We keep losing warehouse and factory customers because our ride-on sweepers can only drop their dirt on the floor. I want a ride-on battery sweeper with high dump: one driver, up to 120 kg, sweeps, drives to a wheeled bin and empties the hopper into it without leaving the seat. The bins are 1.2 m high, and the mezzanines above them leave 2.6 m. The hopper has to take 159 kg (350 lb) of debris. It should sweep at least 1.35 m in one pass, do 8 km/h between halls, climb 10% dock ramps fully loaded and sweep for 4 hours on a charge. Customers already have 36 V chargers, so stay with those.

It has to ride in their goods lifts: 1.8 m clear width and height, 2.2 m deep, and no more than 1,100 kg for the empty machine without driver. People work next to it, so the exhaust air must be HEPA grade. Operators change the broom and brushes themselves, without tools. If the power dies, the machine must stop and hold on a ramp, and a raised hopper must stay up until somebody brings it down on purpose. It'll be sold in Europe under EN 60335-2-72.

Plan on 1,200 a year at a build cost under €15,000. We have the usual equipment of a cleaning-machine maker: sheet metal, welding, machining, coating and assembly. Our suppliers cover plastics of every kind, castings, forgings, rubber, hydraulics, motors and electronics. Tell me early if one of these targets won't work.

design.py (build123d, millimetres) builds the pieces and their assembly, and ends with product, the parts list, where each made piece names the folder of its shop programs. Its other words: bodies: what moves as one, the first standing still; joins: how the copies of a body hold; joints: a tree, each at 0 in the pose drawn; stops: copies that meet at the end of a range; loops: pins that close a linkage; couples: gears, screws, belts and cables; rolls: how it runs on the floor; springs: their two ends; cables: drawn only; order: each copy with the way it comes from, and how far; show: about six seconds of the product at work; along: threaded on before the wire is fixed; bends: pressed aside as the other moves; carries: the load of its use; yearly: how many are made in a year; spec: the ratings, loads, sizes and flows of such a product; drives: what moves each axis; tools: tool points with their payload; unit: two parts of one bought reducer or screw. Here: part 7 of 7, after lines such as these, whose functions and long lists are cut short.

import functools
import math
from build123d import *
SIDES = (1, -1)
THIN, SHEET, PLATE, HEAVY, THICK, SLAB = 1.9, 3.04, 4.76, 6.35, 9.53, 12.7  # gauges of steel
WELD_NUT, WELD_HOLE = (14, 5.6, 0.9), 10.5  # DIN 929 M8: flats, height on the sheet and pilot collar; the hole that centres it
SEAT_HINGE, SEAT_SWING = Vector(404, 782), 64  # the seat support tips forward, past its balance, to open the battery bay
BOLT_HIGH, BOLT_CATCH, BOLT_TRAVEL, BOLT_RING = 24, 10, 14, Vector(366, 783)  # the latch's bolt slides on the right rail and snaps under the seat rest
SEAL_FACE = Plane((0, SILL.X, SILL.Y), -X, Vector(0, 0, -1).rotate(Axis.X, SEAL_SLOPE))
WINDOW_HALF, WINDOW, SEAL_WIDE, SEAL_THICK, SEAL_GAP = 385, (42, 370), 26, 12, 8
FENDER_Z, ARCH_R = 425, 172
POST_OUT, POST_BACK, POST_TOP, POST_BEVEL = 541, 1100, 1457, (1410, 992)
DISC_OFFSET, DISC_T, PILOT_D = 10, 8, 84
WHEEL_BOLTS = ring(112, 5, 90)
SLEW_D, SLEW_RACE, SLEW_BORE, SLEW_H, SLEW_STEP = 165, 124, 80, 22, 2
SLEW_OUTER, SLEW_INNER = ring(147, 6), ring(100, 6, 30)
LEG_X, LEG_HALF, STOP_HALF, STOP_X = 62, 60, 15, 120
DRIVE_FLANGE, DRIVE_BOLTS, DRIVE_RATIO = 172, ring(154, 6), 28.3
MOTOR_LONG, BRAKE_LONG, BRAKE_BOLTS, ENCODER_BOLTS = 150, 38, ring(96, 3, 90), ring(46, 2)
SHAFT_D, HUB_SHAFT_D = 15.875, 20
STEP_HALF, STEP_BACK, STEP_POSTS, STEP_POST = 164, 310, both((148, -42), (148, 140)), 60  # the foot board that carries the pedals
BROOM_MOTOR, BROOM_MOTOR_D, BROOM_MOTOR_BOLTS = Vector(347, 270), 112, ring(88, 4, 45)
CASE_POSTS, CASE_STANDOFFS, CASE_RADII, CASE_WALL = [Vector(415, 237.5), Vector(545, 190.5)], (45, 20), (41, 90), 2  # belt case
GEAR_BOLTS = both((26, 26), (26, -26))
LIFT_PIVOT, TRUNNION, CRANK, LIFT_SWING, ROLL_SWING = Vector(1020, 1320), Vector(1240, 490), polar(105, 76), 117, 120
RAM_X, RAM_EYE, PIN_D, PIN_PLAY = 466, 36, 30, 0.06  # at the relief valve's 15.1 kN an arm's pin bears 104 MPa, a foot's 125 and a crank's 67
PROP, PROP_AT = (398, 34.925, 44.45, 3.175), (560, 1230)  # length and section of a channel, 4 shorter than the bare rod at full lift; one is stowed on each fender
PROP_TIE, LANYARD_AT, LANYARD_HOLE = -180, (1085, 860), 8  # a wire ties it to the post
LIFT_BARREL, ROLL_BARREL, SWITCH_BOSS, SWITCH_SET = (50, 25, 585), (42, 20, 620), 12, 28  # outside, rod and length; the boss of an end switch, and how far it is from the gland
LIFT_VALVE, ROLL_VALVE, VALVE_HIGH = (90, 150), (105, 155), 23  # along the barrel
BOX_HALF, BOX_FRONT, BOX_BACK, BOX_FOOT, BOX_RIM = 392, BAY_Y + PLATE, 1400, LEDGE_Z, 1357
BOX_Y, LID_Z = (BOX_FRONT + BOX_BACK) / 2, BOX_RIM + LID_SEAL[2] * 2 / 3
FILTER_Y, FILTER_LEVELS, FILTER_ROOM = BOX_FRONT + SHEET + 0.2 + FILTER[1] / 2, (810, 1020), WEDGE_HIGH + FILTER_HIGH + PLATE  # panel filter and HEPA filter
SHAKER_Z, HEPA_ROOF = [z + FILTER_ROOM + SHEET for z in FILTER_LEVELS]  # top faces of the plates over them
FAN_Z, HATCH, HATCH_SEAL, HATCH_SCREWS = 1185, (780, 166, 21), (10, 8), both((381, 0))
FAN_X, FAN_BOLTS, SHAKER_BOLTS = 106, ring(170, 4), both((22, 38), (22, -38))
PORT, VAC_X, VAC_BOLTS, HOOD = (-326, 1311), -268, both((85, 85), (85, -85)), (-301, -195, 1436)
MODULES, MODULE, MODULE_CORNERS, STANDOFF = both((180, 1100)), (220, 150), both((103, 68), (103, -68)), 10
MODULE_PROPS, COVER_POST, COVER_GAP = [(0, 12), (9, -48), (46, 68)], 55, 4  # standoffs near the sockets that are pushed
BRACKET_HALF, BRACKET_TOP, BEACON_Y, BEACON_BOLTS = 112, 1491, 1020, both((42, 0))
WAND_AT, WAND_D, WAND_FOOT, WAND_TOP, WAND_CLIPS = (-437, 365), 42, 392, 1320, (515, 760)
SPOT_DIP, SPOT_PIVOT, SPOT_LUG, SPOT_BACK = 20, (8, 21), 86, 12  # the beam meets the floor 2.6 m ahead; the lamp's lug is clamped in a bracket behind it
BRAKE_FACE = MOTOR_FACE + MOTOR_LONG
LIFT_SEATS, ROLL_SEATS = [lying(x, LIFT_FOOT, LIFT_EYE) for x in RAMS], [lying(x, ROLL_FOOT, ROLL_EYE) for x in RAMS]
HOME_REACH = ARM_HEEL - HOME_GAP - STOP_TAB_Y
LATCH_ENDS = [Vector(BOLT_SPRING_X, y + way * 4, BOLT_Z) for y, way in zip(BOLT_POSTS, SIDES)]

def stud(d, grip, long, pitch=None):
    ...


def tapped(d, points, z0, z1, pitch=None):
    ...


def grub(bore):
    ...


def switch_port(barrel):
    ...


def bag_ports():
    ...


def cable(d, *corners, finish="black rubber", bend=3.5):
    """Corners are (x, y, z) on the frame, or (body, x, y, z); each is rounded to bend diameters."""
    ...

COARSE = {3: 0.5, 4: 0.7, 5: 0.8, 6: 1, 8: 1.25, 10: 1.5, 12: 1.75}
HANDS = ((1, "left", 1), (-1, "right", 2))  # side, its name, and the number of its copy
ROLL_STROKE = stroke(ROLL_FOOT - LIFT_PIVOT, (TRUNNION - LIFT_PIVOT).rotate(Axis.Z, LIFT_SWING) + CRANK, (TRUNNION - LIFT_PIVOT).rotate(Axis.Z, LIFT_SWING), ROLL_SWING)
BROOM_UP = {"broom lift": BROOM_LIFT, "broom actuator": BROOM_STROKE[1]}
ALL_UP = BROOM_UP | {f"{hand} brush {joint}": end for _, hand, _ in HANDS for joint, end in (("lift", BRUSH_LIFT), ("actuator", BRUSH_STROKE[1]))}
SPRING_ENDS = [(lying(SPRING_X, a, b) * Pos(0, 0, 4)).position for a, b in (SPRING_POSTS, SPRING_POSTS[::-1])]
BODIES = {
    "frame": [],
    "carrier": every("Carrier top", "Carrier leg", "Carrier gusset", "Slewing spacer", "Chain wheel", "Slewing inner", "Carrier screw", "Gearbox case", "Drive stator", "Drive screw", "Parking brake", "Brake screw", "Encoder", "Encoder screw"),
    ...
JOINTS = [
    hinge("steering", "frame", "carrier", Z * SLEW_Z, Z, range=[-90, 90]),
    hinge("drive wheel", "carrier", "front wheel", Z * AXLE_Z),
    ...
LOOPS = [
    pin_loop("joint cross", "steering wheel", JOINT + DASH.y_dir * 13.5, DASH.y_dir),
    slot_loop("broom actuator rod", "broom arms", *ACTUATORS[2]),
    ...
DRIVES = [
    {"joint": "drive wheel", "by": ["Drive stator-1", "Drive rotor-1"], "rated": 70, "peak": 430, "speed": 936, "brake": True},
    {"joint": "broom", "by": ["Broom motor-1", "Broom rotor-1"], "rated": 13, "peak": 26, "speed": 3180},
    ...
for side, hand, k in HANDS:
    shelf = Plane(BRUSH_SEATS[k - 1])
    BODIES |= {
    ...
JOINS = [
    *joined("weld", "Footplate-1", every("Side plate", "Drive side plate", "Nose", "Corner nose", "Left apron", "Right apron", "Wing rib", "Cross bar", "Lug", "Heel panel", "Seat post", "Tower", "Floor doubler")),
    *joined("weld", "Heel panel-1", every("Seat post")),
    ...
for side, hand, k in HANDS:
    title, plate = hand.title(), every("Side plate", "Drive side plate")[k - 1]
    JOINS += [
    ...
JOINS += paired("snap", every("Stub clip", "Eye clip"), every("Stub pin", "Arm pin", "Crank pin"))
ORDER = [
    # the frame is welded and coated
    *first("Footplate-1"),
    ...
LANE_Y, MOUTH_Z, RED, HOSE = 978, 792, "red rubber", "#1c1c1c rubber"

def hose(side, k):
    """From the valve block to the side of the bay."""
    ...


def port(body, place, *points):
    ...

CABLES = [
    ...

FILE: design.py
    *[cable(9, *hose(side, j + 2), (side * 405, 1035 + 10 * j, 900), (side * 402, 1035 + 10 * j, 1390), (side * 402, 1030 + 10 * j, 1450 - 10 * j), *port(f"{hand} roll-out case", ROLL_SEATS[k - 1], (side * -62, -44 + 10 * j, 50), *[(side * u, -33, ROLL_VALVE[1] - 15 - 20 * j) for u in (-62, -RAM_EYE / 2)]), finish=HOSE)
      for side, hand, k in HANDS for j in (0, 1)],
    # the props' lanyards
    *[cable(2, (side * PROP_AT[0], PROP_AT[1] + PROP_TIE, FENDER_Z + PROP[2] - PROP[3]), (side * PROP_AT[0], PROP_AT[1] + PROP_TIE, 560), (side * PROP_AT[0], *LANYARD_AT), (side * (POST_OUT - HEAVY), *LANYARD_AT), finish="stainless steel") for side in SIDES],
    # the wand's hose
    cable(34, (*WAND_AT, WAND_TOP), (*WAND_AT, 1465), (-437, 560, 1465), (-420, 800, 1345), (PORT[0], 900, PORT[1] + 12), (PORT[0], BOX_FRONT - 60, PORT[1]), finish=HOSE, bend=3),
]

product = {
    "name": "Ride-on battery floor sweeper with high dump",
    "yearly": 1200,
    "pieces": {
        "Footplate": {"folder": "footplate", "material": "mild steel S235", "finish": "#77746e paint"},
        "Floor doubler": {"folder": "floor_doubler", "material": "mild steel S235", "finish": "#77746e paint"},
        "Nose": {"folder": "nose", "material": "mild steel S235", "finish": "#77746e paint"},
        "Corner nose": {"folder": "corner_nose", "material": "mild steel S235", "finish": "#77746e paint"},
        "Left apron": {"folder": "left_apron", "material": "mild steel S235", "finish": "#77746e paint"},
        "Right apron": {"folder": "right_apron", "material": "mild steel S235", "finish": "#77746e paint"},
        "Wing rib": {"folder": "wing_rib", "material": "mild steel S235", "finish": "#77746e paint"},
        "Side plate": {"folder": "side_plate", "material": "mild steel S235", "finish": "#77746e paint"},
        "Drive side plate": {"folder": "drive_side_plate", "material": "mild steel S235", "finish": "#77746e paint"},
        "Cross bar": {"folder": "cross_bar", "material": "mild steel S235", "finish": "#77746e paint"},
        "Broom wrap": {"folder": "broom_wrap", "material": "mild steel S235", "finish": "#77746e paint"},
        "Seal frame": {"folder": "seal_frame", "material": "mild steel S235", "finish": "#77746e paint"},
        "Bulkhead": {"folder": "bulkhead", "material": "mild steel S235", "finish": "#77746e paint"},
        "Bay wall": {"folder": "bay_wall", "material": "mild steel S235", "finish": "#77746e paint"},
        "Jamb": {"folder": "jamb", "material": "mild steel S235", "finish": "#77746e paint"},
        "Seat rest": {"folder": "seat_rest", "material": "mild steel S235", "finish": "#77746e paint"},
        "Left fender": {"folder": "left_fender", "material": "mild steel S235", "finish": "#77746e paint"},
        "Right fender": {"folder": "right_fender", "material": "mild steel S235", "finish": "#77746e paint"},
        "Left post": {"folder": "left_post", "material": "mild steel S235", "finish": "#77746e paint"},
        "Right post": {"folder": "right_post", "material": "mild steel S235", "finish": "#77746e paint"},
        "Post cheek": {"folder": "post_cheek", "material": "mild steel S235", "finish": "#77746e paint"},
        "Post cap": {"folder": "post_cap", "material": "mild steel S235", "finish": "#77746e paint"},
        "Lug": {"folder": "lug", "material": "mild steel S235", "finish": "#77746e paint"},
        "Stop tab": {"folder": "stop_tab", "material": "mild steel S235", "finish": "#77746e paint"},
        "Heel panel": {"folder": "heel_panel", "material": "mild steel S235", "finish": "#77746e paint"},
        "Seat post": {"folder": "seat_post", "material": "mild steel S235", "finish": "#77746e paint"},
        "Tower": {"folder": "tower", "material": "mild steel S235", "finish": "#77746e paint"},
        "Bearing shelf": {"folder": "bearing_shelf", "material": "mild steel S235", "finish": "#77746e paint"},
        "Stub axle": {"folder": "stub_axle", "material": "structural steel S355", "finish": "#77746e paint"},
        "Axle doubler": {"folder": "axle_doubler", "material": "mild steel S235", "finish": "#77746e paint"},
        "Stub pin": {"folder": "stub_pin", "material": "structural steel S355", "finish": "#77746e paint"},
        "Clinch stud": {"bought": "STUD M6x18"},
        "Stud nut": {"bought": "ISO7040 M6"},
        "Skirt stud": {"bought": "STUD M6x20"},
        "Strip nut": {"bought": "ISO7040 M6"},
        "Weld nut": {"bought": "hexagon weld nut DIN 929 M8", "material": "mild steel S235", "finish": "#77746e paint", "grams": 6, "threads": tapped(8, [(0, 0)], -WELD_NUT[2], WELD_NUT[1])},
        "Battery tray": {"folder": "battery_tray", "material": "mild steel S235", "finish": "black paint"},
        "Battery frame": {"folder": "battery_frame", "material": "mild steel S235", "finish": "black paint"},
        "Battery stop": {"folder": "battery_stop", "material": "mild steel S235", "finish": "black paint"},
        "Gas spring lug": {"folder": "lug", "material": "mild steel S235", "finish": "black paint"},
        "Floor mat": {"folder": "floor_mat", "material": "rubber", "finish": "#27373b rubber"},
        "Wheel hub": {"folder": "wheel_hub", "material": "steel C45", "finish": "black paint"},
        "Hub spacer": {"folder": "hub_spacer", "material": "mild steel S235", "finish": "zinc steel"},
        "Axle washer": {"folder": "axle_washer", "material": "mild steel S235", "finish": "zinc steel"},
        "Axle lock washer": {"bought": "wedge-locking washer pair M12, 13 x 19.5 x 2.5", "material": "zinc steel", "finish": "zinc steel", "grams": 3},
        "Axle bolt": {"bought": "ISO4017 M12x25"},
        "Wheel bearing outer": {"bought": "ball bearing 6207-2RS, 35 x 72 x 17", "material": "bearing steel 100Cr6", "finish": "bright steel", "grams": 190},
        "Wheel bearing inner": {"bought": "ball bearing 6207-2RS, 35 x 72 x 17", "material": "bearing steel 100Cr6", "finish": "bright steel", "grams": 100},
        "Tyre": {"bought": "solid rubber tyre 300 x 102 on a steel disc, 5 holes on PCD 112, 700 kg", "material": "rubber NR", "finish": "black rubber", "grams": 4200},
        "Wheel disc": {"bought": "solid rubber tyre 300 x 102 on a steel disc, 5 holes on PCD 112, 700 kg", "material": "steel", "finish": "dark grey paint", "grams": 4500},
        "Wheel lock washer": {"bought": "wedge-locking washer pair M12, 13 x 19.5 x 2.5", "material": "zinc steel", "finish": "zinc steel", "grams": 3},
        "Wheel bolt": {"bought": "ISO4017 M12x25"},
        "Carrier top": {"folder": "carrier_top", "material": "structural steel S355", "finish": "black paint"},
        "Carrier leg": {"folder": "carrier_leg", "material": "structural steel S355", "finish": "black paint"},
        "Carrier gusset": {"folder": "carrier_gusset", "material": "structural steel S355", "finish": "black paint"},
        "Slewing spacer": {"folder": "slewing_spacer", "material": "mild steel S235", "finish": "zinc steel"},
        "Chain wheel": {"folder": "chain_wheel", "material": "steel C45", "finish": "zinc steel"},
        "Slewing outer": {"bought": "four-point slewing ring bearing 80 x 165 x 24, tapped M8", "material": "bearing steel 100Cr6", "finish": "bright steel", "grams": 1550, "threads": tapped(8, SLEW_OUTER, SLEW_H + SLEW_STEP, SLEW_STEP)},

        "Slewing inner": {"bought": "four-point slewing ring bearing 80 x 165 x 24, tapped M8", "material": "bearing steel 100Cr6", "finish": "bright steel", "grams": 1150, "threads": tapped(8, SLEW_INNER, 0, SLEW_H)},
        "Slewing screw": {"bought": "ISO4762 M8x35"},
        "Carrier screw": {"bought": "ISO4762 M8x55"},
        "Gearbox case": {"bought": "planetary wheel gearbox 28.3:1, 450 N m, sealed hub bearings", "material": "cast iron", "finish": "black paint", "grams": 7500, "threads": tapped(8, DRIVE_BOLTS, LEG_X, LEG_X - 21)},
        "Gearbox hub": {"bought": "planetary wheel gearbox 28.3:1, 450 N m, sealed hub bearings", "material": "steel", "finish": "bright steel", "grams": 3200, "threads": tapped(12, [(-u, v) for u, v in WHEEL_BOLTS], -DISC_OFFSET, 5.5)},
        "Sun gear": {"bought": "planetary wheel gearbox 28.3:1, 450 N m, sealed hub bearings", "material": "case-hardening steel 16MnCr5", "finish": "bright steel", "grams": 80},
        "Drive stator": {"bought": "three-phase induction motor 36 V 1.2 kW, 4400 rpm", "material": "aluminium, iron and copper", "finish": "aluminium", "grams": 10500, "threads": tapped(5, BRAKE_BOLTS, BRAKE_FACE, BRAKE_FACE - 10)},
        "Drive rotor": {"bought": "three-phase induction motor 36 V 1.2 kW, 4400 rpm", "material": "steel", "finish": "bright steel", "grams": 4400},
        "Drive screw": {"bought": "ISO4762 M8x40"},
        "Parking brake": {"bought": "spring-applied brake 36 V 25 W, 16 N m", "material": "steel", "finish": "zinc steel", "grams": 2100, "threads": tapped(3, ENCODER_BOLTS, BRAKE_LONG, BRAKE_LONG - 8)},
        "Brake screw": {"bought": "ISO4762 M5x45"},
        "Encoder": {"bought": "magnetic shaft encoder 5 V, 64 pulses", "material": "PA6-GF30", "finish": "black plastic", "grams": 40},
        "Encoder screw": {"bought": "ISO4762 M3x8"},
        "Steering bearing": {"bought": "oval flanged bearing unit UCFL202-10, shaft 5/8 in, grub screws, bolts 90 apart", "material": "cast iron", "finish": "green paint", "grams": 390},
        "Steering bearing insert": {"bought": "oval flanged bearing unit UCFL202-10, shaft 5/8 in, grub screws, bolts 90 apart", "material": "bearing steel 100Cr6", "finish": "bright steel", "grams": 75, "threads": grub(SHAFT_D)},
        "Steering bearing screw": {"bought": "ISO4762 M10x30"},
        "Steering bearing nut": {"bought": "ISO7040 M10"},
        "Grub screw": {"bought": "ISO4026 M5x6"},
        "Steering shaft": {"folder": "steering_shaft", "material": "steel C45", "finish": "zinc steel"},
        "Steering column": {"folder": "steering_column", "material": "steel C45", "finish": "zinc steel"},
        "Small sprocket": {"bought": "sprocket 06B-1, 13 teeth, bore 5/8 in", "material": "steel C45", "finish": "blackened steel", "grams": 90},
        "Chain": {"bought": "roller chain 06B-1, simplex, 64 pitches", "material": "steel", "finish": "grey steel", "grams": 250},
        "Joint yoke": {"bought": "universal joint 32 x 124, bores 5/8 in, 45 degrees", "material": "steel", "finish": "blackened steel", "grams": 210},
        "Joint cross": {"bought": "universal joint 32 x 124, bores 5/8 in, 45 degrees", "material": "steel", "finish": "bright steel", "grams": 30},
        "Sprocket pin": {"bought": "spring pin ISO 8752 5 x 28", "material": "spring steel", "finish": "blackened steel", "grams": 2.8},
        "Joint pin": {"bought": "spring pin ISO 8752 5 x 32", "material": "spring steel", "finish": "blackened steel", "grams": 3.2},
        "Steering wheel pin": {"bought": "spring pin ISO 8752 5 x 50", "material": "spring steel", "finish": "blackened steel", "grams": 5.0},
        "Steering wheel": {"bought": "steering wheel 385, three spokes, bore 5/8 in", "material": "polyurethane on steel", "finish": "black plastic", "grams": 1600},
        "Foot board": {"folder": "foot_board", "material": "mild steel S235", "finish": "#4c4b49 paint"},
        "Board post": {"bought": "hexagon standoff M6 x 60, male-female", "material": "zinc steel", "finish": "zinc steel", "grams": 39, "threads": stud(6, 0, 9) + tapped(6, [(0, 0)], STEP_POST, STEP_POST - 12)},
        "Board post screw": {"bought": "ISO7380 M6x16"},
        "Treadle base": {"bought": "low electronic foot pedal, 12 degrees of travel, with 5 V Hall sensor, separate 36 V switch and return spring", "material": "aluminium A380", "finish": "black paint", "grams": 380},
        "Treadle": {"bought": "low electronic foot pedal, 12 degrees of travel, with 5 V Hall sensor, separate 36 V switch and return spring", "material": "PA6-GF30", "finish": "black plastic", "grams": 170},
        "Treadle screw": {"bought": "ISO7380 M6x12"},
        "Pivot shaft": {"folder": "pivot_shaft", "material": "steel C45", "finish": "zinc steel"},
        "Pivot bush": {"bought": "flanged plain bush 1 x 1 1/8 x 7/16 in, plastic", "material": "acetal (POM)", "finish": "dark grey plastic", "grams": 4},
        "Pivot shim": {"bought": "shim rings 1 x 1 1/2 in, a pack of 3 mm in leaves of 0.5 (0 to 6 as the frame needs)", "material": "steel DC01", "finish": "bright steel", "grams": 14},
        "Pivot collar": {"folder": "pivot_collar", "material": "mild steel S235", "finish": "black paint"},
        "Idler arm": {"folder": "idler_arm", "material": "mild steel S235", "finish": "black paint"},
        "Drive arm": {"folder": "drive_arm", "material": "mild steel S235", "finish": "black paint"},
        "Broom lever": {"folder": "broom_lever", "material": "mild steel S235", "finish": "black paint"},
        "Collar pin": {"bought": "spring pin ISO 8752 8 x 45", "material": "spring steel", "finish": "blackened steel", "grams": 11.5},
        "Idler pin": {"bought": "detent pin 8 x 45 with ring, stainless, 30 kN double shear", "material": "stainless steel 304", "finish": "bright steel", "grams": 26},
        "Broom bearing": {"bought": "oval flanged bearing unit UCFL204, shaft 20, grub screws, bolts 90 apart", "material": "cast iron", "finish": "green paint", "grams": 390},
        "Broom bearing insert": {"bought": "oval flanged bearing unit UCFL204, shaft 20, grub screws, bolts 90 apart", "material": "bearing steel 100Cr6", "finish": "bright steel", "grams": 75, "threads": grub(HUB_SHAFT_D)},
        "Broom bearing screw": {"bought": "ISO4762 M10x25"},
        "Broom hub": {"folder": "broom_hub", "material": "steel C45", "finish": "zinc steel"},
        "Broom core": {"bought": "tubular broom 810 x 350, 8 chevron rows, two drive lugs", "material": "PP", "finish": "black plastic", "grams": 3400},
        "Bristle row": {"bought": "tubular broom 810 x 350, 8 chevron rows, two drive lugs", "material": "PP bristles", "finish": "#b9bb62 plastic", "grams": 420},
        "Broom motor": {"bought": "permanent-magnet motor 36 V 0.75 kW, 26 A, 1700 rpm", "material": "steel", "finish": "black paint", "grams": 6800, "threads": tapped(6, BROOM_MOTOR_BOLTS, 0, -14)},
        "Broom rotor": {"bought": "permanent-magnet motor 36 V 0.75 kW, 26 A, 1700 rpm", "material": "steel and copper", "finish": "bright steel", "grams": 3400},
        "Broom motor screw": {"bought": "hexagon flange bolt DIN 6921 M6 x 20", "material": "zinc steel", "finish": "zinc steel", "grams": 8, "threads": stud(6, 0, 20)},
        "Motor pulley": {"bought": "V-belt pulley SPZ 50, bore 16", "material": "cast iron", "finish": "blackened steel", "grams": 250},
        "Broom pulley": {"bought": "V-belt pulley SPZ 160, bore 20", "material": "cast iron", "finish": "blackened steel", "grams": 1300},
        "Pulley pin": {"bought": "spring pin ISO 8752 6 x 36", "material": "spring steel", "finish": "blackened steel", "grams": 5.2},
        "Belt": {"bought": "cogged V-belt XPZ 1047", "material": "rubber CR", "finish": "black rubber", "grams": 80},
        "Belt plate": {"folder": "belt_plate", "material": "mild steel S235", "finish": "black paint"},
        "Belt guard": {"folder": "belt_guard", "material": "ABS", "finish": "black plastic"},
        "Plate standoff": {"bought": "hexagon standoff M6 x 45, male-female", "material": "zinc steel", "finish": "zinc steel", "grams": 29, "threads": stud(6, 0, 9) + tapped(6, [(0, 0)], CASE_STANDOFFS[0], CASE_STANDOFFS[0] - 12)},
        "Guard standoff": {"bought": "hexagon standoff M6 x 20, male-female", "material": "zinc steel", "finish": "zinc steel", "grams": 13, "threads": stud(6, 0, 9) + tapped(6, [(0, 0)], CASE_STANDOFFS[1], CASE_STANDOFFS[1] - 12)},
        "Guard sleeve": {"bought": "compression limiter 6.2 x 8 x 2, steel", "material": "zinc steel", "finish": "zinc steel", "grams": 0.3},
        "Guard screw": {"bought": "flanged button head screw ISO 7380-2 M6 x 10", "material": "stainless steel 304", "finish": "bright steel", "grams": 4, "threads": stud(6, 0, 10)},
        "Actuator": {"bought": "electric linear actuator 36 V, 1500 N, 8 mm/s, stroke 30, self-locking, end switches, position potentiometer, slotted rod eye", "material": "aluminium", "finish": "aluminium", "grams": 900},
        "Actuator rod": {"bought": "electric linear actuator 36 V, 1500 N, 8 mm/s, stroke 30, self-locking, end switches, position potentiometer, slotted rod eye", "material": "stainless steel 304", "finish": "bright steel", "grams": 180},
        "Damper": {"bought": "oil damper 22 x 50 with eyes", "material": "steel", "finish": "black paint", "grams": 150},
        "Damper rod": {"bought": "oil damper 22 x 50 with eyes", "material": "steel", "finish": "chrome", "grams": 60},
        "Eye screw": {"bought": "hexagon socket shoulder screw to ISO 7379, shoulder 10 x 20, thread M8 x 13", "material": "alloy steel 42CrMo4", "finish": "blackened steel", "grams": 26.0, "threads": stud(8, 20, 13)},
        "Eye nut": {"bought": "ISO4032 M8"},
        "Broom cover": {"folder": "broom_cover", "material": "mild steel S235", "finish": "#77746e paint"},
        "Broom cover screw": {"bought": "ISO7380 M8x12"},
        "Cover knob": {"bought": "knurled thumb screw M8 x 12 with nylon locking patch", "material": "stainless steel 303", "finish": "bright steel", "grams": 36, "threads": stud(8, 0, 12)},
        "Side skirt": {"folder": "side_skirt", "material": "rubber", "finish": "#2e2e2e rubber"},
        "Side skirt strip": {"folder": "side_skirt_strip", "material": "mild steel S235", "finish": "zinc steel"},
        "Cross skirt": {"folder": "cross_skirt", "material": "rubber", "finish": "#2e2e2e rubber"},
        "Flap seal": {"folder": "flap_seal", "material": "rubber", "finish": "#2e2e2e rubber"},
        "Cross skirt strip": {"folder": "cross_skirt_strip", "material": "mild steel S235", "finish": "zinc steel"},
        "Cross skirt screw": {"bought": "ISO7380 M6x20"},
        "Flap bar": {"folder": "flap_bar", "material": "mild steel S235", "finish": "black paint"},
        "Flap lever": {"folder": "flap_lever", "material": "mild steel S235", "finish": "black paint"},
        "Flap screw": {"bought": "hexagon socket shoulder screw to ISO 7379, shoulder 10 x 10, thread M8 x 13", "material": "alloy steel 42CrMo4", "finish": "blackened steel", "grams": 20.0, "threads": stud(8, 10, 13)},
        "Flap float screw": {"bought": "hexagon socket shoulder screw to ISO 7379, shoulder 10 x 16, thread M8 x 13", "material": "alloy steel 42CrMo4", "finish": "blackened steel", "grams": 23.5, "threads": stud(8, 16, 13)},
        "Flap link": {"folder": "flap_link", "material": "mild steel S235", "finish": "zinc steel"},
        "Flap pedal": {"folder": "flap_pedal", "material": "mild steel S235", "finish": "black paint"},
        "Pedal screw": {"bought": "hexagon socket shoulder screw to ISO 7379, shoulder 10 x 10, thread M8 x 13", "material": "alloy steel 42CrMo4", "finish": "blackened steel", "grams": 20.0, "threads": stud(8, 10, 13)},
        "Link screw": {"bought": "hexagon socket shoulder screw to ISO 7379, shoulder 8 x 10, thread M6 x 9 (shortened)", "material": "alloy steel 42CrMo4", "finish": "blackened steel", "grams": 12.8, "threads": stud(6, 10, 9)},
        "Spring post": {"bought": "spring anchor post 8 x 33, M6 stud", "material": "stainless steel 303", "finish": "bright steel", "grams": 15, "threads": stud(6, 0, 6)},
        "Pedal spring": {"folder": "pedal_spring", "material": "stainless steel 304", "finish": "stainless steel"},
        "Pedal pad": {"bought": "knurled foot peg 40 x 46, M8 stud", "material": "aluminium", "finish": "aluminium", "grams": 150, "threads": stud(8, 0, 9)},
        "Broom door": {"folder": "broom_door", "material": "mild steel S235", "finish": "#77746e paint"},
        "Hinge pin": {"bought": "weld-on lift-off hinge 12 x 80", "material": "mild steel S235", "finish": "#77746e paint", "grams": 45},
        "Hinge socket": {"bought": "weld-on lift-off hinge 12 x 80", "material": "mild steel S235", "finish": "#77746e paint", "grams": 30},
        "Door knob": {"bought": "knurled thumb screw M6 x 9 with nylon locking patch", "material": "stainless steel 303", "finish": "bright steel", "grams": 28, "threads": stud(6, 0, 9)},
        "Left brush arm": {"folder": "left_brush_arm", "material": "mild steel S235", "finish": "black paint"},
        "Right brush arm": {"folder": "right_brush_arm", "material": "mild steel S235", "finish": "black paint"},
        "Brush arm boss": {"folder": "brush_arm_boss", "material": "mild steel S235", "finish": "black paint"},
        "Brush arm bush": {"bought": "flanged plain bush 20 x 23 x 16.5, flange 30, plastic", "material": "acetal (POM)", "finish": "dark grey plastic", "grams": 3},
        "Stub clip": {"bought": "external circlip DIN 471, 20 x 1.2", "material": "spring steel", "finish": "blackened steel", "grams": 1.4},
        "Gear motor": {"bought": "worm gear motor 36 V 0.12 kW, 30:1, 90 rpm", "material": "aluminium and steel", "finish": "black paint", "grams": 2700, "threads": tapped(6, GEAR_BOLTS, 0, 13)},
        "Gear motor shaft": {"bought": "worm gear motor 36 V 0.12 kW, 30:1, 90 rpm", "material": "steel C45", "finish": "bright steel", "grams": 500},
        "Gear motor screw": {"bought": "ISO4762 M6x16"},
        "Side brush": {"bought": "disc side brush 510, bore 19", "material": "PP", "finish": "black plastic", "grams": 1700},
        "Brush pin": {"bought": "detent pin 8 x 40 with ring, stainless, 30 kN double shear", "material": "stainless steel 304", "finish": "bright steel", "grams": 24},
        "Hopper pan": {"folder": "hopper_pan", "material": "stainless steel 304", "finish": "stainless steel"},
        "Hopper roof": {"folder": "hopper_roof", "material": "stainless steel 304", "finish": "stainless steel"},
        "Hopper side": {"folder": "hopper_side", "material": "stainless steel 304", "finish": "stainless steel"},
        "Hopper hub": {"folder": "hopper_hub", "material": "stainless steel 304", "finish": "stainless steel"},
        "Hopper crank": {"folder": "hopper_crank", "material": "stainless steel 304", "finish": "stainless steel"},
        "Crank pin": {"folder": "crank_pin", "material": "stainless steel 304", "finish": "stainless steel"},
        "Trunnion bush": {"bought": "flanged plain bush 1 1/4 x 1 3/8 x 1 1/4 in, plastic", "material": "acetal (POM)", "finish": "dark grey plastic", "grams": 9},
        "Trunnion shim": {"bought": "shim rings 1 1/4 x 1 3/4 in, a pack of 3 mm in leaves of 0.5 (0 to 6 as the hopper needs)", "material": "stainless steel 304", "finish": "bright steel", "grams": 17},
        "Trunnion shaft": {"folder": "trunnion_shaft", "material": "steel C45", "finish": "zinc steel"},
        "Lift arm": {"folder": "lift_arm", "material": "structural steel S355", "finish": "#77746e paint"},
        "Lift arm boss": {"folder": "lift_arm_boss", "material": "mild steel S235", "finish": "#77746e paint"},
        "Arm pin": {"folder": "arm_pin", "material": "structural steel S355", "finish": "#77746e paint"},
        "Eye clip": {"bought": "external circlip DIN 471, 30 x 1.5", "material": "spring steel", "finish": "blackened steel", "grams": 3.3},
        "Tip stop": {"folder": "tip_stop", "material": "mild steel S235", "finish": "#77746e paint"},
        "Trunnion socket": {"folder": "trunnion_socket", "material": "mild steel S235", "finish": "#77746e paint"},
        "Trunnion pin": {"bought": "spring pin ISO 8752 10 x 50", "material": "spring steel", "finish": "blackened steel", "grams": 20.0},
        "Lift arm bush": {"bought": "flanged plain bush 30 x 34 x 26, flange 42, plastic", "material": "acetal (POM)", "finish": "dark grey plastic", "grams": 9},
        "Boss shim": {"bought": "shim rings DIN 988 30 x 42, a pack of 4 mm in leaves of 0.5 (0 to 8 as the frame needs)", "material": "steel DC01", "finish": "bright steel", "grams": 21},
        "Lift cylinder": {"bought": "welded double-acting cylinder with eyes for 30 mm pins, bore 40, rod 25, stroke 400, 180 bar, with double counterbalance holding valve on the barrel and a port for a switch that senses the last 5 of the stroke, 1012 between eyes when fully out", "material": "steel", "finish": "black paint", "grams": 5150, "threads": switch_port(LIFT_BARREL)},
        "Lift rod": {"bought": "welded double-acting cylinder with eyes for 30 mm pins, bore 40, rod 25, stroke 400, 180 bar, with double counterbalance holding valve on the barrel and a port for a switch that senses the last 5 of the stroke, 1012 between eyes when fully out", "material": "steel", "finish": "chrome", "grams": 2720},
        "Roll cylinder": {"bought": "welded double-acting cylinder with long barrel and eyes for 30 mm pins, bore 32, rod 20, stroke 185, 180 bar, with double holding valve on the barrel, a port for an end switch and a threaded rod eye adjustable by 6 each way", "material": "steel", "finish": "black paint", "grams": 3740, "threads": switch_port(ROLL_BARREL)},
        "Roll rod": {"bought": "welded double-acting cylinder with long barrel and eyes for 30 mm pins, bore 32, rod 20, stroke 185, 180 bar, with double holding valve on the barrel, a port for an end switch and a threaded rod eye adjustable by 6 each way", "material": "steel", "finish": "chrome", "grams": 1170},
        "Post pin": {"folder": "post_pin", "material": "steel C45", "finish": "zinc steel"},
        "Pin flag": {"folder": "pin_flag", "material": "mild steel S235", "finish": "zinc steel"},
        "Flag screw": {"bought": "ISO7380 M6x12"},
        "Short sleeve": {"folder": "short_sleeve", "material": "mild steel S235", "finish": "#77746e paint"},
        "Long sleeve": {"folder": "long_sleeve", "material": "mild steel S235", "finish": "#77746e paint"},
        "Hopper prop": {"folder": "hopper_prop", "material": "mild steel S235", "finish": "#77746e paint"},
        "Prop block": {"folder": "prop_block", "material": "mild steel S235", "finish": "#77746e paint"},
        "Prop pin": {"bought": "detent pin 8 x 35 with ring, stainless, 30 kN double shear", "material": "stainless steel 304", "finish": "bright steel", "grams": 22},
        "Hopper seal": {"folder": "hopper_seal", "material": "foam", "finish": "black foam"},
        "Stop screw": {"bought": "ISO4017 M10x45"},
        "Stop nut": {"bought": "ISO4032 M10"},
        "Home switch": {"bought": "inductive proximity switch M12, NPN, 10-55 V, range 4 mm, with lock nut", "material": "brass", "finish": "chrome", "grams": 34, "threads": stud(12, 0, HOME_REACH, 1)},
        "Up switch": {"bought": "pressure-proof inductive end switch for cylinders M12, NPN, 10-55 V, 500 bar", "material": "stainless steel 304", "finish": "bright steel", "grams": 30, "threads": stud(12, 0, SWITCH_BOSS - 1, 1)},
        "Level switch": {"bought": "pressure-proof inductive end switch for cylinders M12, NPN, 10-55 V, 500 bar", "material": "stainless steel 304", "finish": "bright steel", "grams": 30, "threads": stud(12, 0, SWITCH_BOSS - 1, 1)},
        "Power pack": {"bought": "hydraulic power pack 36 V 0.8 kW, 28 A, 2.6 l/min, relief valve 120 bar, 1.5 l tank, two 4/3 solenoid valves with manual overrides, and a hand pump", "material": "steel and aluminium", "finish": "dark grey paint", "grams": 11200},
        "Filter box": {"folder": "filter_box", "material": "mild steel S235", "finish": "#4c4b49 paint"},
        "Filter box back": {"folder": "filter_box_back", "material": "mild steel S235", "finish": "#4c4b49 paint"},
        "Filter shelf": {"folder": "filter_shelf", "material": "mild steel S235", "finish": "#4c4b49 paint"},
        "Filter rail": {"folder": "filter_rail", "material": "mild steel S235", "finish": "#4c4b49 paint"},
        "Filter guide": {"folder": "filter_guide", "material": "mild steel S235", "finish": "#4c4b49 paint"},
        "Shaker frame": {"folder": "shaker_frame", "material": "mild steel S235", "finish": "#4c4b49 paint"},
        "Shaker bar": {"folder": "shaker_bar", "material": "mild steel S235", "finish": "#4c4b49 paint"},
        "Fan plate": {"folder": "fan_plate", "material": "mild steel S235", "finish": "#4c4b49 paint"},
        "Duct seal": {"folder": "duct_seal", "material": "foam", "finish": "black foam"},
        "Filter seal": {"folder": "filter_seal", "material": "foam", "finish": "black foam"},
        "Filter hatch": {"folder": "filter_hatch", "material": "mild steel S235", "finish": "#4c4b49 paint"},
        "Filter wedge": {"folder": "filter_wedge", "material": "mild steel S235", "finish": "#4c4b49 paint"},
        "Hatch seal": {"folder": "hatch_seal", "material": "foam", "finish": "black foam"},
        "Hatch screw": {"bought": "knurled thumb screw M8 x 9 with nylon locking patch", "material": "stainless steel 303", "finish": "bright steel", "grams": 30, "threads": stud(8, 0, 9)},
        "Pre-filter": {"bought": "washable mesh pre-filter 718 x 317 x 10, with pull tapes", "material": "polyester mesh", "finish": "grey plastic", "grams": 600},
        "Panel filter": {"bought": "pleated panel filter 718 x 317 x 100, 9 m2, with pull tapes", "material": "filter paper", "finish": "#e8e2cf paper", "grams": 3200},
        "HEPA filter": {"bought": "HEPA filter 718 x 317 x 110, 4.6 m2, with pull tapes", "material": "glass fibre paper", "finish": "white paper", "grams": 2600},
        "Shaker motor": {"bought": "shaker motor 36 V 60 W, 3000 rpm", "material": "steel", "finish": "zinc steel", "grams": 650},
        "Shaker rotor": {"bought": "shaker motor 36 V 60 W, 3000 rpm", "material": "steel and copper", "finish": "bright steel", "grams": 250},
        "Shaker weight": {"folder": "shaker_weight", "material": "mild steel S235", "finish": "zinc steel"},
        "Weight screw": {"bought": "ISO4026 M4x8"},
        "Fan housing": {"bought": "vacuum motor 36 V 0.6 kW with fan, impeller 124, 12000 rpm", "material": "steel", "finish": "zinc steel", "grams": 1700},
        "Impeller": {"bought": "vacuum motor 36 V 0.6 kW with fan, impeller 124, 12000 rpm", "material": "aluminium and steel", "finish": "aluminium", "grams": 750},
        "Box lid": {"folder": "box_lid", "material": "mild steel S235", "finish": "#4c4b49 paint"},
        "Lid seal": {"folder": "lid_seal", "material": "foam", "finish": "black foam"},
        "Exhaust hood": {"folder": "exhaust_hood", "material": "mild steel S235", "finish": "#4c4b49 paint"},
        "Lid screw": {"bought": "ISO7380 M8x16"},
        "Wand vacuum": {"bought": "vacuum unit 36 V 0.71 kW with bag housing and sealed bag door", "material": "PP and steel", "finish": "black plastic", "grams": 3600, "threads": tapped(6, VAC_BOLTS, 0, -10) + bag_ports()},
        "Bag door": {"bought": "vacuum unit 36 V 0.71 kW with bag housing and sealed bag door", "material": "PP", "finish": "black plastic", "grams": 150},
        "Bag screw": {"bought": "knurled thumb screw M6 x 16 with nylon locking patch", "material": "stainless steel 303", "finish": "bright steel", "grams": 30, "threads": stud(6, 0, 16)},
        "Vacuum screw": {"bought": "ISO7380 M6x10"},
        "Hose cuff": {"bought": "vacuum hose cuff 38", "material": "PVC", "finish": "black plastic", "grams": 70},
        "Grommet": {"bought": "grommet for hole 28, bore 22, panel 6.4", "material": "rubber EPDM", "finish": "black rubber", "grams": 4},
        "Roof grommet": {"bought": "grommet for hole 28, bore 22, panel 4.8", "material": "rubber EPDM", "finish": "black rubber", "grams": 4},
        "Tower grommet": {"bought": "grommet for hole 28, bore 22, panel 4.8", "material": "rubber EPDM", "finish": "black rubber", "grams": 4},
        "Fan grommet": {"bought": "grommet for hole 28, bore 22, panel 8", "material": "rubber EPDM", "finish": "black rubber", "grams": 4},
        "Shaker grommet": {"bought": "grommet for hole 14, bore 5, panel 8", "material": "rubber EPDM", "finish": "black rubber", "grams": 2},
        "Pedal grommet": {"bought": "grommet for hole 14, bore 5, panel 4.8", "material": "rubber EPDM", "finish": "black rubber", "grams": 2},
        "Lamp grommet": {"bought": "grommet for hole 14, bore 5, panel 4.8", "material": "rubber EPDM", "finish": "black rubber", "grams": 2},
        "Beacon grommet": {"bought": "grommet for hole 14, bore 5, panel 3", "material": "rubber EPDM", "finish": "black rubber", "grams": 2},
        "Slot liner": {"bought": "oval grommet for slot 120 x 24, panel 9.5", "material": "rubber EPDM", "finish": "black rubber", "grams": 14},
        "Edge trim": {"bought": "edge protection strip for plate 6.4, cut to 150", "material": "rubber EPDM", "finish": "black rubber", "grams": 5},
        "Battery": {"bought": "deep-cycle lead-acid battery 6 V 240 Ah", "material": "lead-acid in a PP case", "finish": "#5a1f24 plastic", "grams": 30300},
        "Hold-down bar": {"folder": "hold_down_bar", "material": "phenolic laminate", "finish": "#5b3a21 plastic"},
        "Hold-down pad": {"folder": "hold_down_pad", "material": "foam", "finish": "black foam"},
        "Hold-down bolt": {"bought": "hexagon flange bolt DIN 6921 M8 x 40", "material": "zinc steel", "finish": "zinc steel", "grams": 22, "threads": stud(8, 0, 40)},
        "Propel controller": {"bought": "AC motor controller 36 V 150 A with CAN, brake output, precharge circuit and main contactor driver", "material": "aluminium and plastic", "finish": "black plastic", "grams": 1700},
        "Contactor": {"bought": "main contactor 36 V 200 A, coil 36 V 0.4 A with suppressor", "material": "bakelite", "finish": "black plastic", "grams": 650},
        "Fuse holder": {"bought": "fuse 150 A 48 V in its holder", "material": "bakelite", "finish": "black plastic", "grams": 120},
        "Fuse block": {"bought": "fuse block 58 V, three separate ways: 70 A, 5 A, 70 A", "material": "PBT-GF30", "finish": "black plastic", "grams": 220},
        "Horn": {"bought": "disc horn 36 V 1 A", "material": "steel", "finish": "black paint", "grams": 260},
        "Battery socket": {"bought": "touch-safe two-pole battery connector 36 V 175 A: flanged socket and plug with pull handle", "material": "PC", "finish": "grey plastic", "grams": 160},
        "Battery plug": {"bought": "touch-safe two-pole battery connector 36 V 175 A: flanged socket and plug with pull handle", "material": "PC", "finish": "grey plastic", "grams": 190},
        "Power module": {"folder": "power_module", "material": "FR4", "finish": "green"},
        "Interface board": {"folder": "interface_board", "material": "FR4", "finish": "green"},
        "Standoff": {"bought": "hexagon standoff M4 x 10, male-female", "material": "brass", "finish": "brass", "grams": 3, "threads": stud(4, 0, 4.5) + tapped(4, [(0, 0)], STANDOFF, 3)},
        "Board screw": {"bought": "ISO4762 M4x6"},
        "Cover post": {"bought": "hexagon standoff M4 x 55, male-female", "material": "brass", "finish": "brass", "grams": 19, "threads": stud(4, 0, 6) + tapped(4, [(0, 0)], COVER_POST, COVER_POST - 8)},
        "Module cover": {"folder": "module_cover", "material": "mild steel S235", "finish": "black paint"},
        "Module cover screw": {"bought": "ISO4762 M4x8"},
        "Dash panel": {"folder": "dash_panel", "material": "mild steel S235", "finish": "#4c4b49 paint"},
        "Push button": {"bought": "push button 22 mm, 36 V 1 A", "material": "PA6-GF30", "finish": "green plastic", "grams": 35, "threads": stud(22, 0, 14, 1)},
        "Selector": {"bought": "three-way selector switch 22 mm, 36 V 1 A", "material": "PA6-GF30", "finish": "black plastic", "grams": 35, "threads": stud(22, 0, 14, 1)},
        "Stop button": {"bought": "emergency stop button 22 mm, 36 V 6 A", "material": "PA6-GF30", "finish": "red plastic", "grams": 35, "threads": stud(22, 0, 14, 1)},
        "Key switch": {"bought": "key switch 22 mm, 36 V 6 A", "material": "PA6-GF30", "finish": "chrome", "grams": 35, "threads": stud(22, 0, 14, 1)},
        "Gauge": {"bought": "hour meter and battery gauge 22 mm, 36 V", "material": "PA6-GF30", "finish": "black plastic", "grams": 35, "threads": stud(22, 0, 14, 1)},
        "Control nut": {"bought": "knurled panel nut M22 x 1", "material": "PA6-GF30", "finish": "black plastic", "grams": 3, "threads": tapped(22, [(0, 0)], 0, 6, 1)},
        "Cowl": {"folder": "cowl", "material": "HDPE", "finish": "#147f96 plastic"},
        "Cowl base": {"folder": "cowl_base", "material": "HDPE", "finish": "#77746e plastic"},
        "Left shroud": {"folder": "left_shroud", "material": "HDPE", "finish": "#147f96 plastic"},
        "Right shroud": {"folder": "right_shroud", "material": "HDPE", "finish": "#147f96 plastic"},
        "Seat support": {"folder": "seat_support", "material": "HDPE", "finish": "#77746e plastic"},
        "Left seat hinge": {"folder": "left_seat_hinge", "material": "mild steel S235", "finish": "#77746e paint"},
        "Right seat hinge": {"folder": "right_seat_hinge", "material": "mild steel S235", "finish": "#77746e paint"},
        "Seat pivot screw": {"bought": "hexagon socket shoulder screw to ISO 7379, shoulder 10 x 10, thread M8 x 13", "material": "alloy steel 42CrMo4", "finish": "blackened steel", "grams": 20.0, "threads": stud(8, 10, 13)},
        "Latch bolt": {"folder": "latch_bolt", "material": "structural steel S355", "finish": "#77746e paint"},
        "Latch screw": {"bought": "hexagon socket shoulder screw to ISO 7379, shoulder 10 x 10, thread M8 x 13", "material": "alloy steel 42CrMo4", "finish": "blackened steel", "grams": 20.0, "threads": stud(8, 10, 13)},
        "Latch post": {"bought": "spring anchor post 8 x 33, M6 stud", "material": "stainless steel 303", "finish": "bright steel", "grams": 15, "threads": stud(6, 0, 6)},
        "Latch spring": {"folder": "latch_spring", "material": "stainless steel 304", "finish": "stainless steel"},
        "Gas spring": {"bought": "gas spring with eyes 8/19, stroke 200, length 530, 250 N, damped at its end", "material": "steel", "finish": "black paint", "grams": 200},
        "Gas spring rod": {"bought": "gas spring with eyes 8/19, stroke 200, length 530, 250 N, damped at its end", "material": "steel", "finish": "chrome", "grams": 140},
        "Gas spring screw": {"bought": "hexagon socket shoulder screw to ISO 7379, shoulder 10 x 20, thread M8 x 13", "material": "alloy steel 42CrMo4", "finish": "blackened steel", "grams": 26.0, "threads": stud(8, 20, 13)},
        "Tower cover": {"folder": "tower_cover", "material": "mild steel S235", "finish": "#4c4b49 paint"},
        "Cowl nut": {"bought": "blind rivet nut M6, flat head, sheet 3-5.5, steel", "material": "zinc steel", "finish": "zinc steel", "grams": 4.7, "threads": tapped(6, [(0, 0)], -10, -16.5)},
        "Base nut": {"bought": "blind rivet nut M6, flat head, sheet 3-5.5, steel", "material": "zinc steel", "finish": "zinc steel", "grams": 4.7, "threads": tapped(6, [(0, 0)], -10, -16.5)},
        "Shroud nut": {"bought": "blind rivet nut M6, flat head, sheet 3-5.5, steel", "material": "zinc steel", "finish": "zinc steel", "grams": 4.7, "threads": tapped(6, [(0, 0)], -10, -16.5)},
        "Support nut": {"bought": "blind rivet nut M6, flat head, sheet 3-5.5, steel", "material": "zinc steel", "finish": "zinc steel", "grams": 4.7, "threads": tapped(6, [(0, 0)], -10, -16.5)},
        "Tower screw": {"bought": "ISO7380 M6x25"},
        "Dash screw": {"bought": "ISO7380 M6x25"},
        "Base screw": {"bought": "ISO7380 M6x25"},
        "Shroud screw": {"bought": "ISO7380 M6x25"},
        "Seat screw": {"bought": "ISO4762 M8x70"},
        "Seat sleeve": {"bought": "spacer sleeve 8.5 x 14 x 50, steel", "material": "zinc steel", "finish": "zinc steel", "grams": 38},
        "Handle screw": {"bought": "ISO7380 M6x25"},
        "Clip screw": {"bought": "ISO7380 M6x25"},
        "Facet screw": {"bought": "ISO7380 M6x20"},
        "Post screw": {"bought": "ISO7380 M6x8"},
        "Spot screw": {"bought": "ISO7380 M6x25"},
        "Back panel": {"folder": "back_panel", "material": "mild steel S235", "finish": "#77746e paint"},
        "Hoop": {"folder": "hoop", "material": "mild steel S235", "finish": "#77746e paint"},
        "Beacon bracket": {"folder": "beacon_bracket", "material": "mild steel S235", "finish": "#77746e paint"},
        "Panel screw": {"bought": "flanged button head screw ISO 7380-2 M8 x 16", "material": "stainless steel 304", "finish": "bright steel", "grams": 10.8, "threads": stud(8, 0, 16)},
        "Beacon base": {"bought": "amber LED beacon 36 V 5 W", "material": "ABS", "finish": "black plastic", "grams": 220, "threads": tapped(6, BEACON_BOLTS, 0, 15)},
        "Beacon lens": {"bought": "amber LED beacon 36 V 5 W", "material": "PC", "finish": "#f5a000 plastic", "grams": 70},
        "Beacon screw": {"bought": "ISO7380 M6x16"},
        "Mirror": {"bought": "oval rear-view mirror 148 x 98 on a ball joint, M8 stud", "material": "ABS and glass", "finish": "black plastic", "grams": 260, "threads": stud(8, 0, 12)},
        "Seat": {"bought": "operator's seat with armrests, belt and seat switch", "material": "vinyl on foam and steel", "finish": "black plastic", "grams": 11000},
        "Armrest": {"bought": "operator's seat with armrests, belt and seat switch", "material": "polyurethane on steel", "finish": "#3c3c3c plastic", "grams": 1200},
        "Grab handle": {"bought": "bridge handle, holes 184 apart", "material": "PA6-GF30", "finish": "black plastic", "grams": 160},
        "Spotlight": {"bought": "blue LED warning spotlight 36 V 8 W, with a swivel lug tapped M6", "material": "aluminium A380", "finish": "#23208a paint", "grams": 420, "threads": [{"male": False, "d": 6, "pitch": COARSE[6], "from": [side * SPOT_LUG / 2, 0, 0], "to": [side * (SPOT_LUG / 2 - 14), 0, 0]} for side in SIDES]},
        "Spot bracket": {"folder": "spot_bracket", "material": "mild steel S235", "finish": "black paint"},
        "Aim screw": {"bought": "ISO7380 M6x12"},
        "Spot lens": {"bought": "push-in lamp lens 48", "material": "PC", "finish": "#9fd4ff plastic", "grams": 18},
        "Badge": {"folder": "badge", "material": "ABS", "finish": "#2b2b2b plastic"},
        "Badge screw": {"bought": "TAPPING 2.2x9.5"},
        "Lamp bezel": {"folder": "lamp_bezel", "material": "mild steel S235", "finish": "#77746e paint"},
        "Bezel screw": {"bought": "TAPPING 2.2x9.5"},
        "Head lamp": {"bought": "push-in LED head lamp 36 V 3 W, 38 across", "material": "PC", "finish": "#f2f2ee plastic", "grams": 30},
        "Wand": {"bought": "telescopic vacuum wand 42 x 930", "material": "PP", "finish": "black plastic", "grams": 520},
        "Wand clip": {"bought": "tube clip 42", "material": "PA6", "finish": "black plastic", "grams": 18},
        "Centre deck": {"folder": "centre_deck", "material": "mild steel S235", "finish": "#77746e paint"},
        "Left wing": {"folder": "left_wing", "material": "mild steel S235", "finish": "#77746e paint"},
        "Right wing": {"folder": "right_wing", "material": "mild steel S235", "finish": "#77746e paint"},
        "Left roller arm": {"folder": "left_roller_arm", "material": "mild steel S235", "finish": "#77746e paint"},
        "Right roller arm": {"folder": "right_roller_arm", "material": "mild steel S235", "finish": "#77746e paint"},
        "Roller tab": {"folder": "roller_tab", "material": "mild steel S235", "finish": "#77746e paint"},
        "Roller sleeve": {"folder": "roller_sleeve", "material": "mild steel S235", "finish": "zinc steel"},
        "Corner roller": {"bought": "non-marking bumper roller 82 x 46, bore 12.9", "material": "polyurethane", "finish": "#b4b4b8 plastic", "grams": 280},
        "Roller bolt": {"bought": "ISO4017 M8x80"},
        "Roller nut": {"bought": "ISO7040 M8"},
        "Centre skirt": {"folder": "centre_skirt", "material": "rubber", "finish": "#2e2e2e rubber"},
        "Left skirt": {"folder": "left_skirt", "material": "rubber", "finish": "#2e2e2e rubber"},
        "Right skirt": {"folder": "right_skirt", "material": "rubber", "finish": "#2e2e2e rubber"},
        "Front clamp strip": {"folder": "front_clamp_strip", "material": "mild steel S235", "finish": "#77746e paint"},
        "Side clamp strip": {"folder": "side_clamp_strip", "material": "mild steel S235", "finish": "#77746e paint"},
        "Backing strip": {"folder": "backing_strip", "material": "mild steel S235", "finish": "zinc steel"},
        "Joint strip": {"folder": "joint_strip", "material": "mild steel S235", "finish": "#77746e paint"},
        "Skirt screw": {"bought": "flanged button head screw ISO 7380-2 M8 x 25", "material": "stainless steel 304", "finish": "bright steel", "grams": 13.5, "threads": stud(8, 0, 25)},
        "Skirt nut": {"bought": "ISO7040 M8"},
        "Deck screw": {"bought": "flanged button head screw ISO 7380-2 M8 x 16", "material": "stainless steel 304", "finish": "bright steel", "grams": 10.8, "threads": stud(8, 0, 16)},
    },
    "bodies": BODIES,
    "joins": JOINS,
    "joints": JOINTS,
    "loops": LOOPS,
    "stops": [{"joint": "steering", "at": 90, "between": ["Carrier top-1", "Lug-6"]}, {"joint": "steering", "at": -90, "between": ["Carrier top-1", "Lug-5"]},
              {"joint": "hopper lift", "at": 0, "between": ["Lift arm-1", "Stop screw-1"]},
              {"joint": "seat", "at": 0, "between": ["Left seat hinge-1", "Seat rest-1"]}, {"joint": "seat", "at": SEAT_SWING, "between": ["Left seat hinge-1", "Heel panel-1"]},
              *[{"joint": "seat latch", "at": end, "between": ["Latch bolt-1", "Latch screw-1"]} for end in (0, BOLT_TRAVEL)]],
    "couples": [
        {"follows": "drive rotor", "drive": "drive wheel", "ratio": DRIVE_RATIO, "between": ["Sun gear-1", "Gearbox hub-1"], "unit": True},
        {"follows": "steering shaft", "drive": "steering", "between": ["Small sprocket-1", "Chain wheel-1"], "belt": "Chain-1"},
        {"follows": "broom rotor", "drive": "broom", "between": ["Motor pulley-1", "Broom pulley-1"], "belt": "Belt-1"},
    ],
    "bends": [["Flap seal-1", "Flap bar-1"]],
    "springs": [{"copy": "Pedal spring-1", "from": ["frame", list(SPRING_ENDS[0])], "to": ["flap pedal", list(SPRING_ENDS[1])]},
                {"copy": "Latch spring-1", "from": ["seat latch", list(LATCH_ENDS[0])], "to": ["seat", list(LATCH_ENDS[1])]}],
    "rolls": {"along": [0, -1, 0], "wheels": [["drive wheel", "Tyre-3"], ["left wheel", "Tyre-1"], ["right wheel", "Tyre-2"]]},
    "drives": DRIVES,
    "tools": [{"on": "Hopper pan-1", "at": [0, 1230, 220], "payload_kg": 159}],
    "cables": CABLES,
    "order": ORDER,
    "show": [
        {"move": {**ALL_UP, "steering": 35}, "seconds": 0.7},
        {"move": {**dict.fromkeys(ALL_UP, 0), "steering": 0}, "seconds": 0.7},
        {"move": {"roll": 700, "broom": -1440, "left brush": 540, "right brush": 540, "fan": 2160}, "seconds": 2, "steady": True},
        {"move": {"shaker": 1080, **BROOM_UP}, "seconds": 0.5},
        {"move": {"hopper lift": LIFT_SWING, "left roll-out": 0}, "seconds": 1.5},
        {"move": {"hopper lift": LIFT_SWING, "left roll-out": ROLL_STROKE}, "seconds": 1},
        {"move": {"hopper lift": LIFT_SWING, "left roll-out": 0}, "seconds": 0.7},
        {"move": {"hopper lift": 0, "left roll-out": 0, **dict.fromkeys(BROOM_UP, 0)}, "seconds": 1.2},
    ],
    "carries": [{"on": ["Seat-1"], "newtons": 1200}, {"on": ["Hopper pan-1"], "newtons": 1560}],
    "spec": {
        "grams": 975000, "volts": 36, "watts": 2790, "run_hours": 4,
        "flows": [{"of": "air", "bar": 0.02, "in": start, "out": end, "bore": bore} for start, end, bore in (
            (list(SEAL_FACE.from_local_coords((0, sum(WINDOW) / 2, -2))), [0, BOX_Y, FILTER_LEVELS[0] - 2], 60),
            ([190, BOX_Y + 60, SHAKER_Z], [190, BOX_Y + 60, FILTER_LEVELS[1] - 2], 60),
            ([0, BOX_Y, HEPA_ROOF], [FAN_X, BOX_Y, FAN_Z - 1], 30))],
    },
}
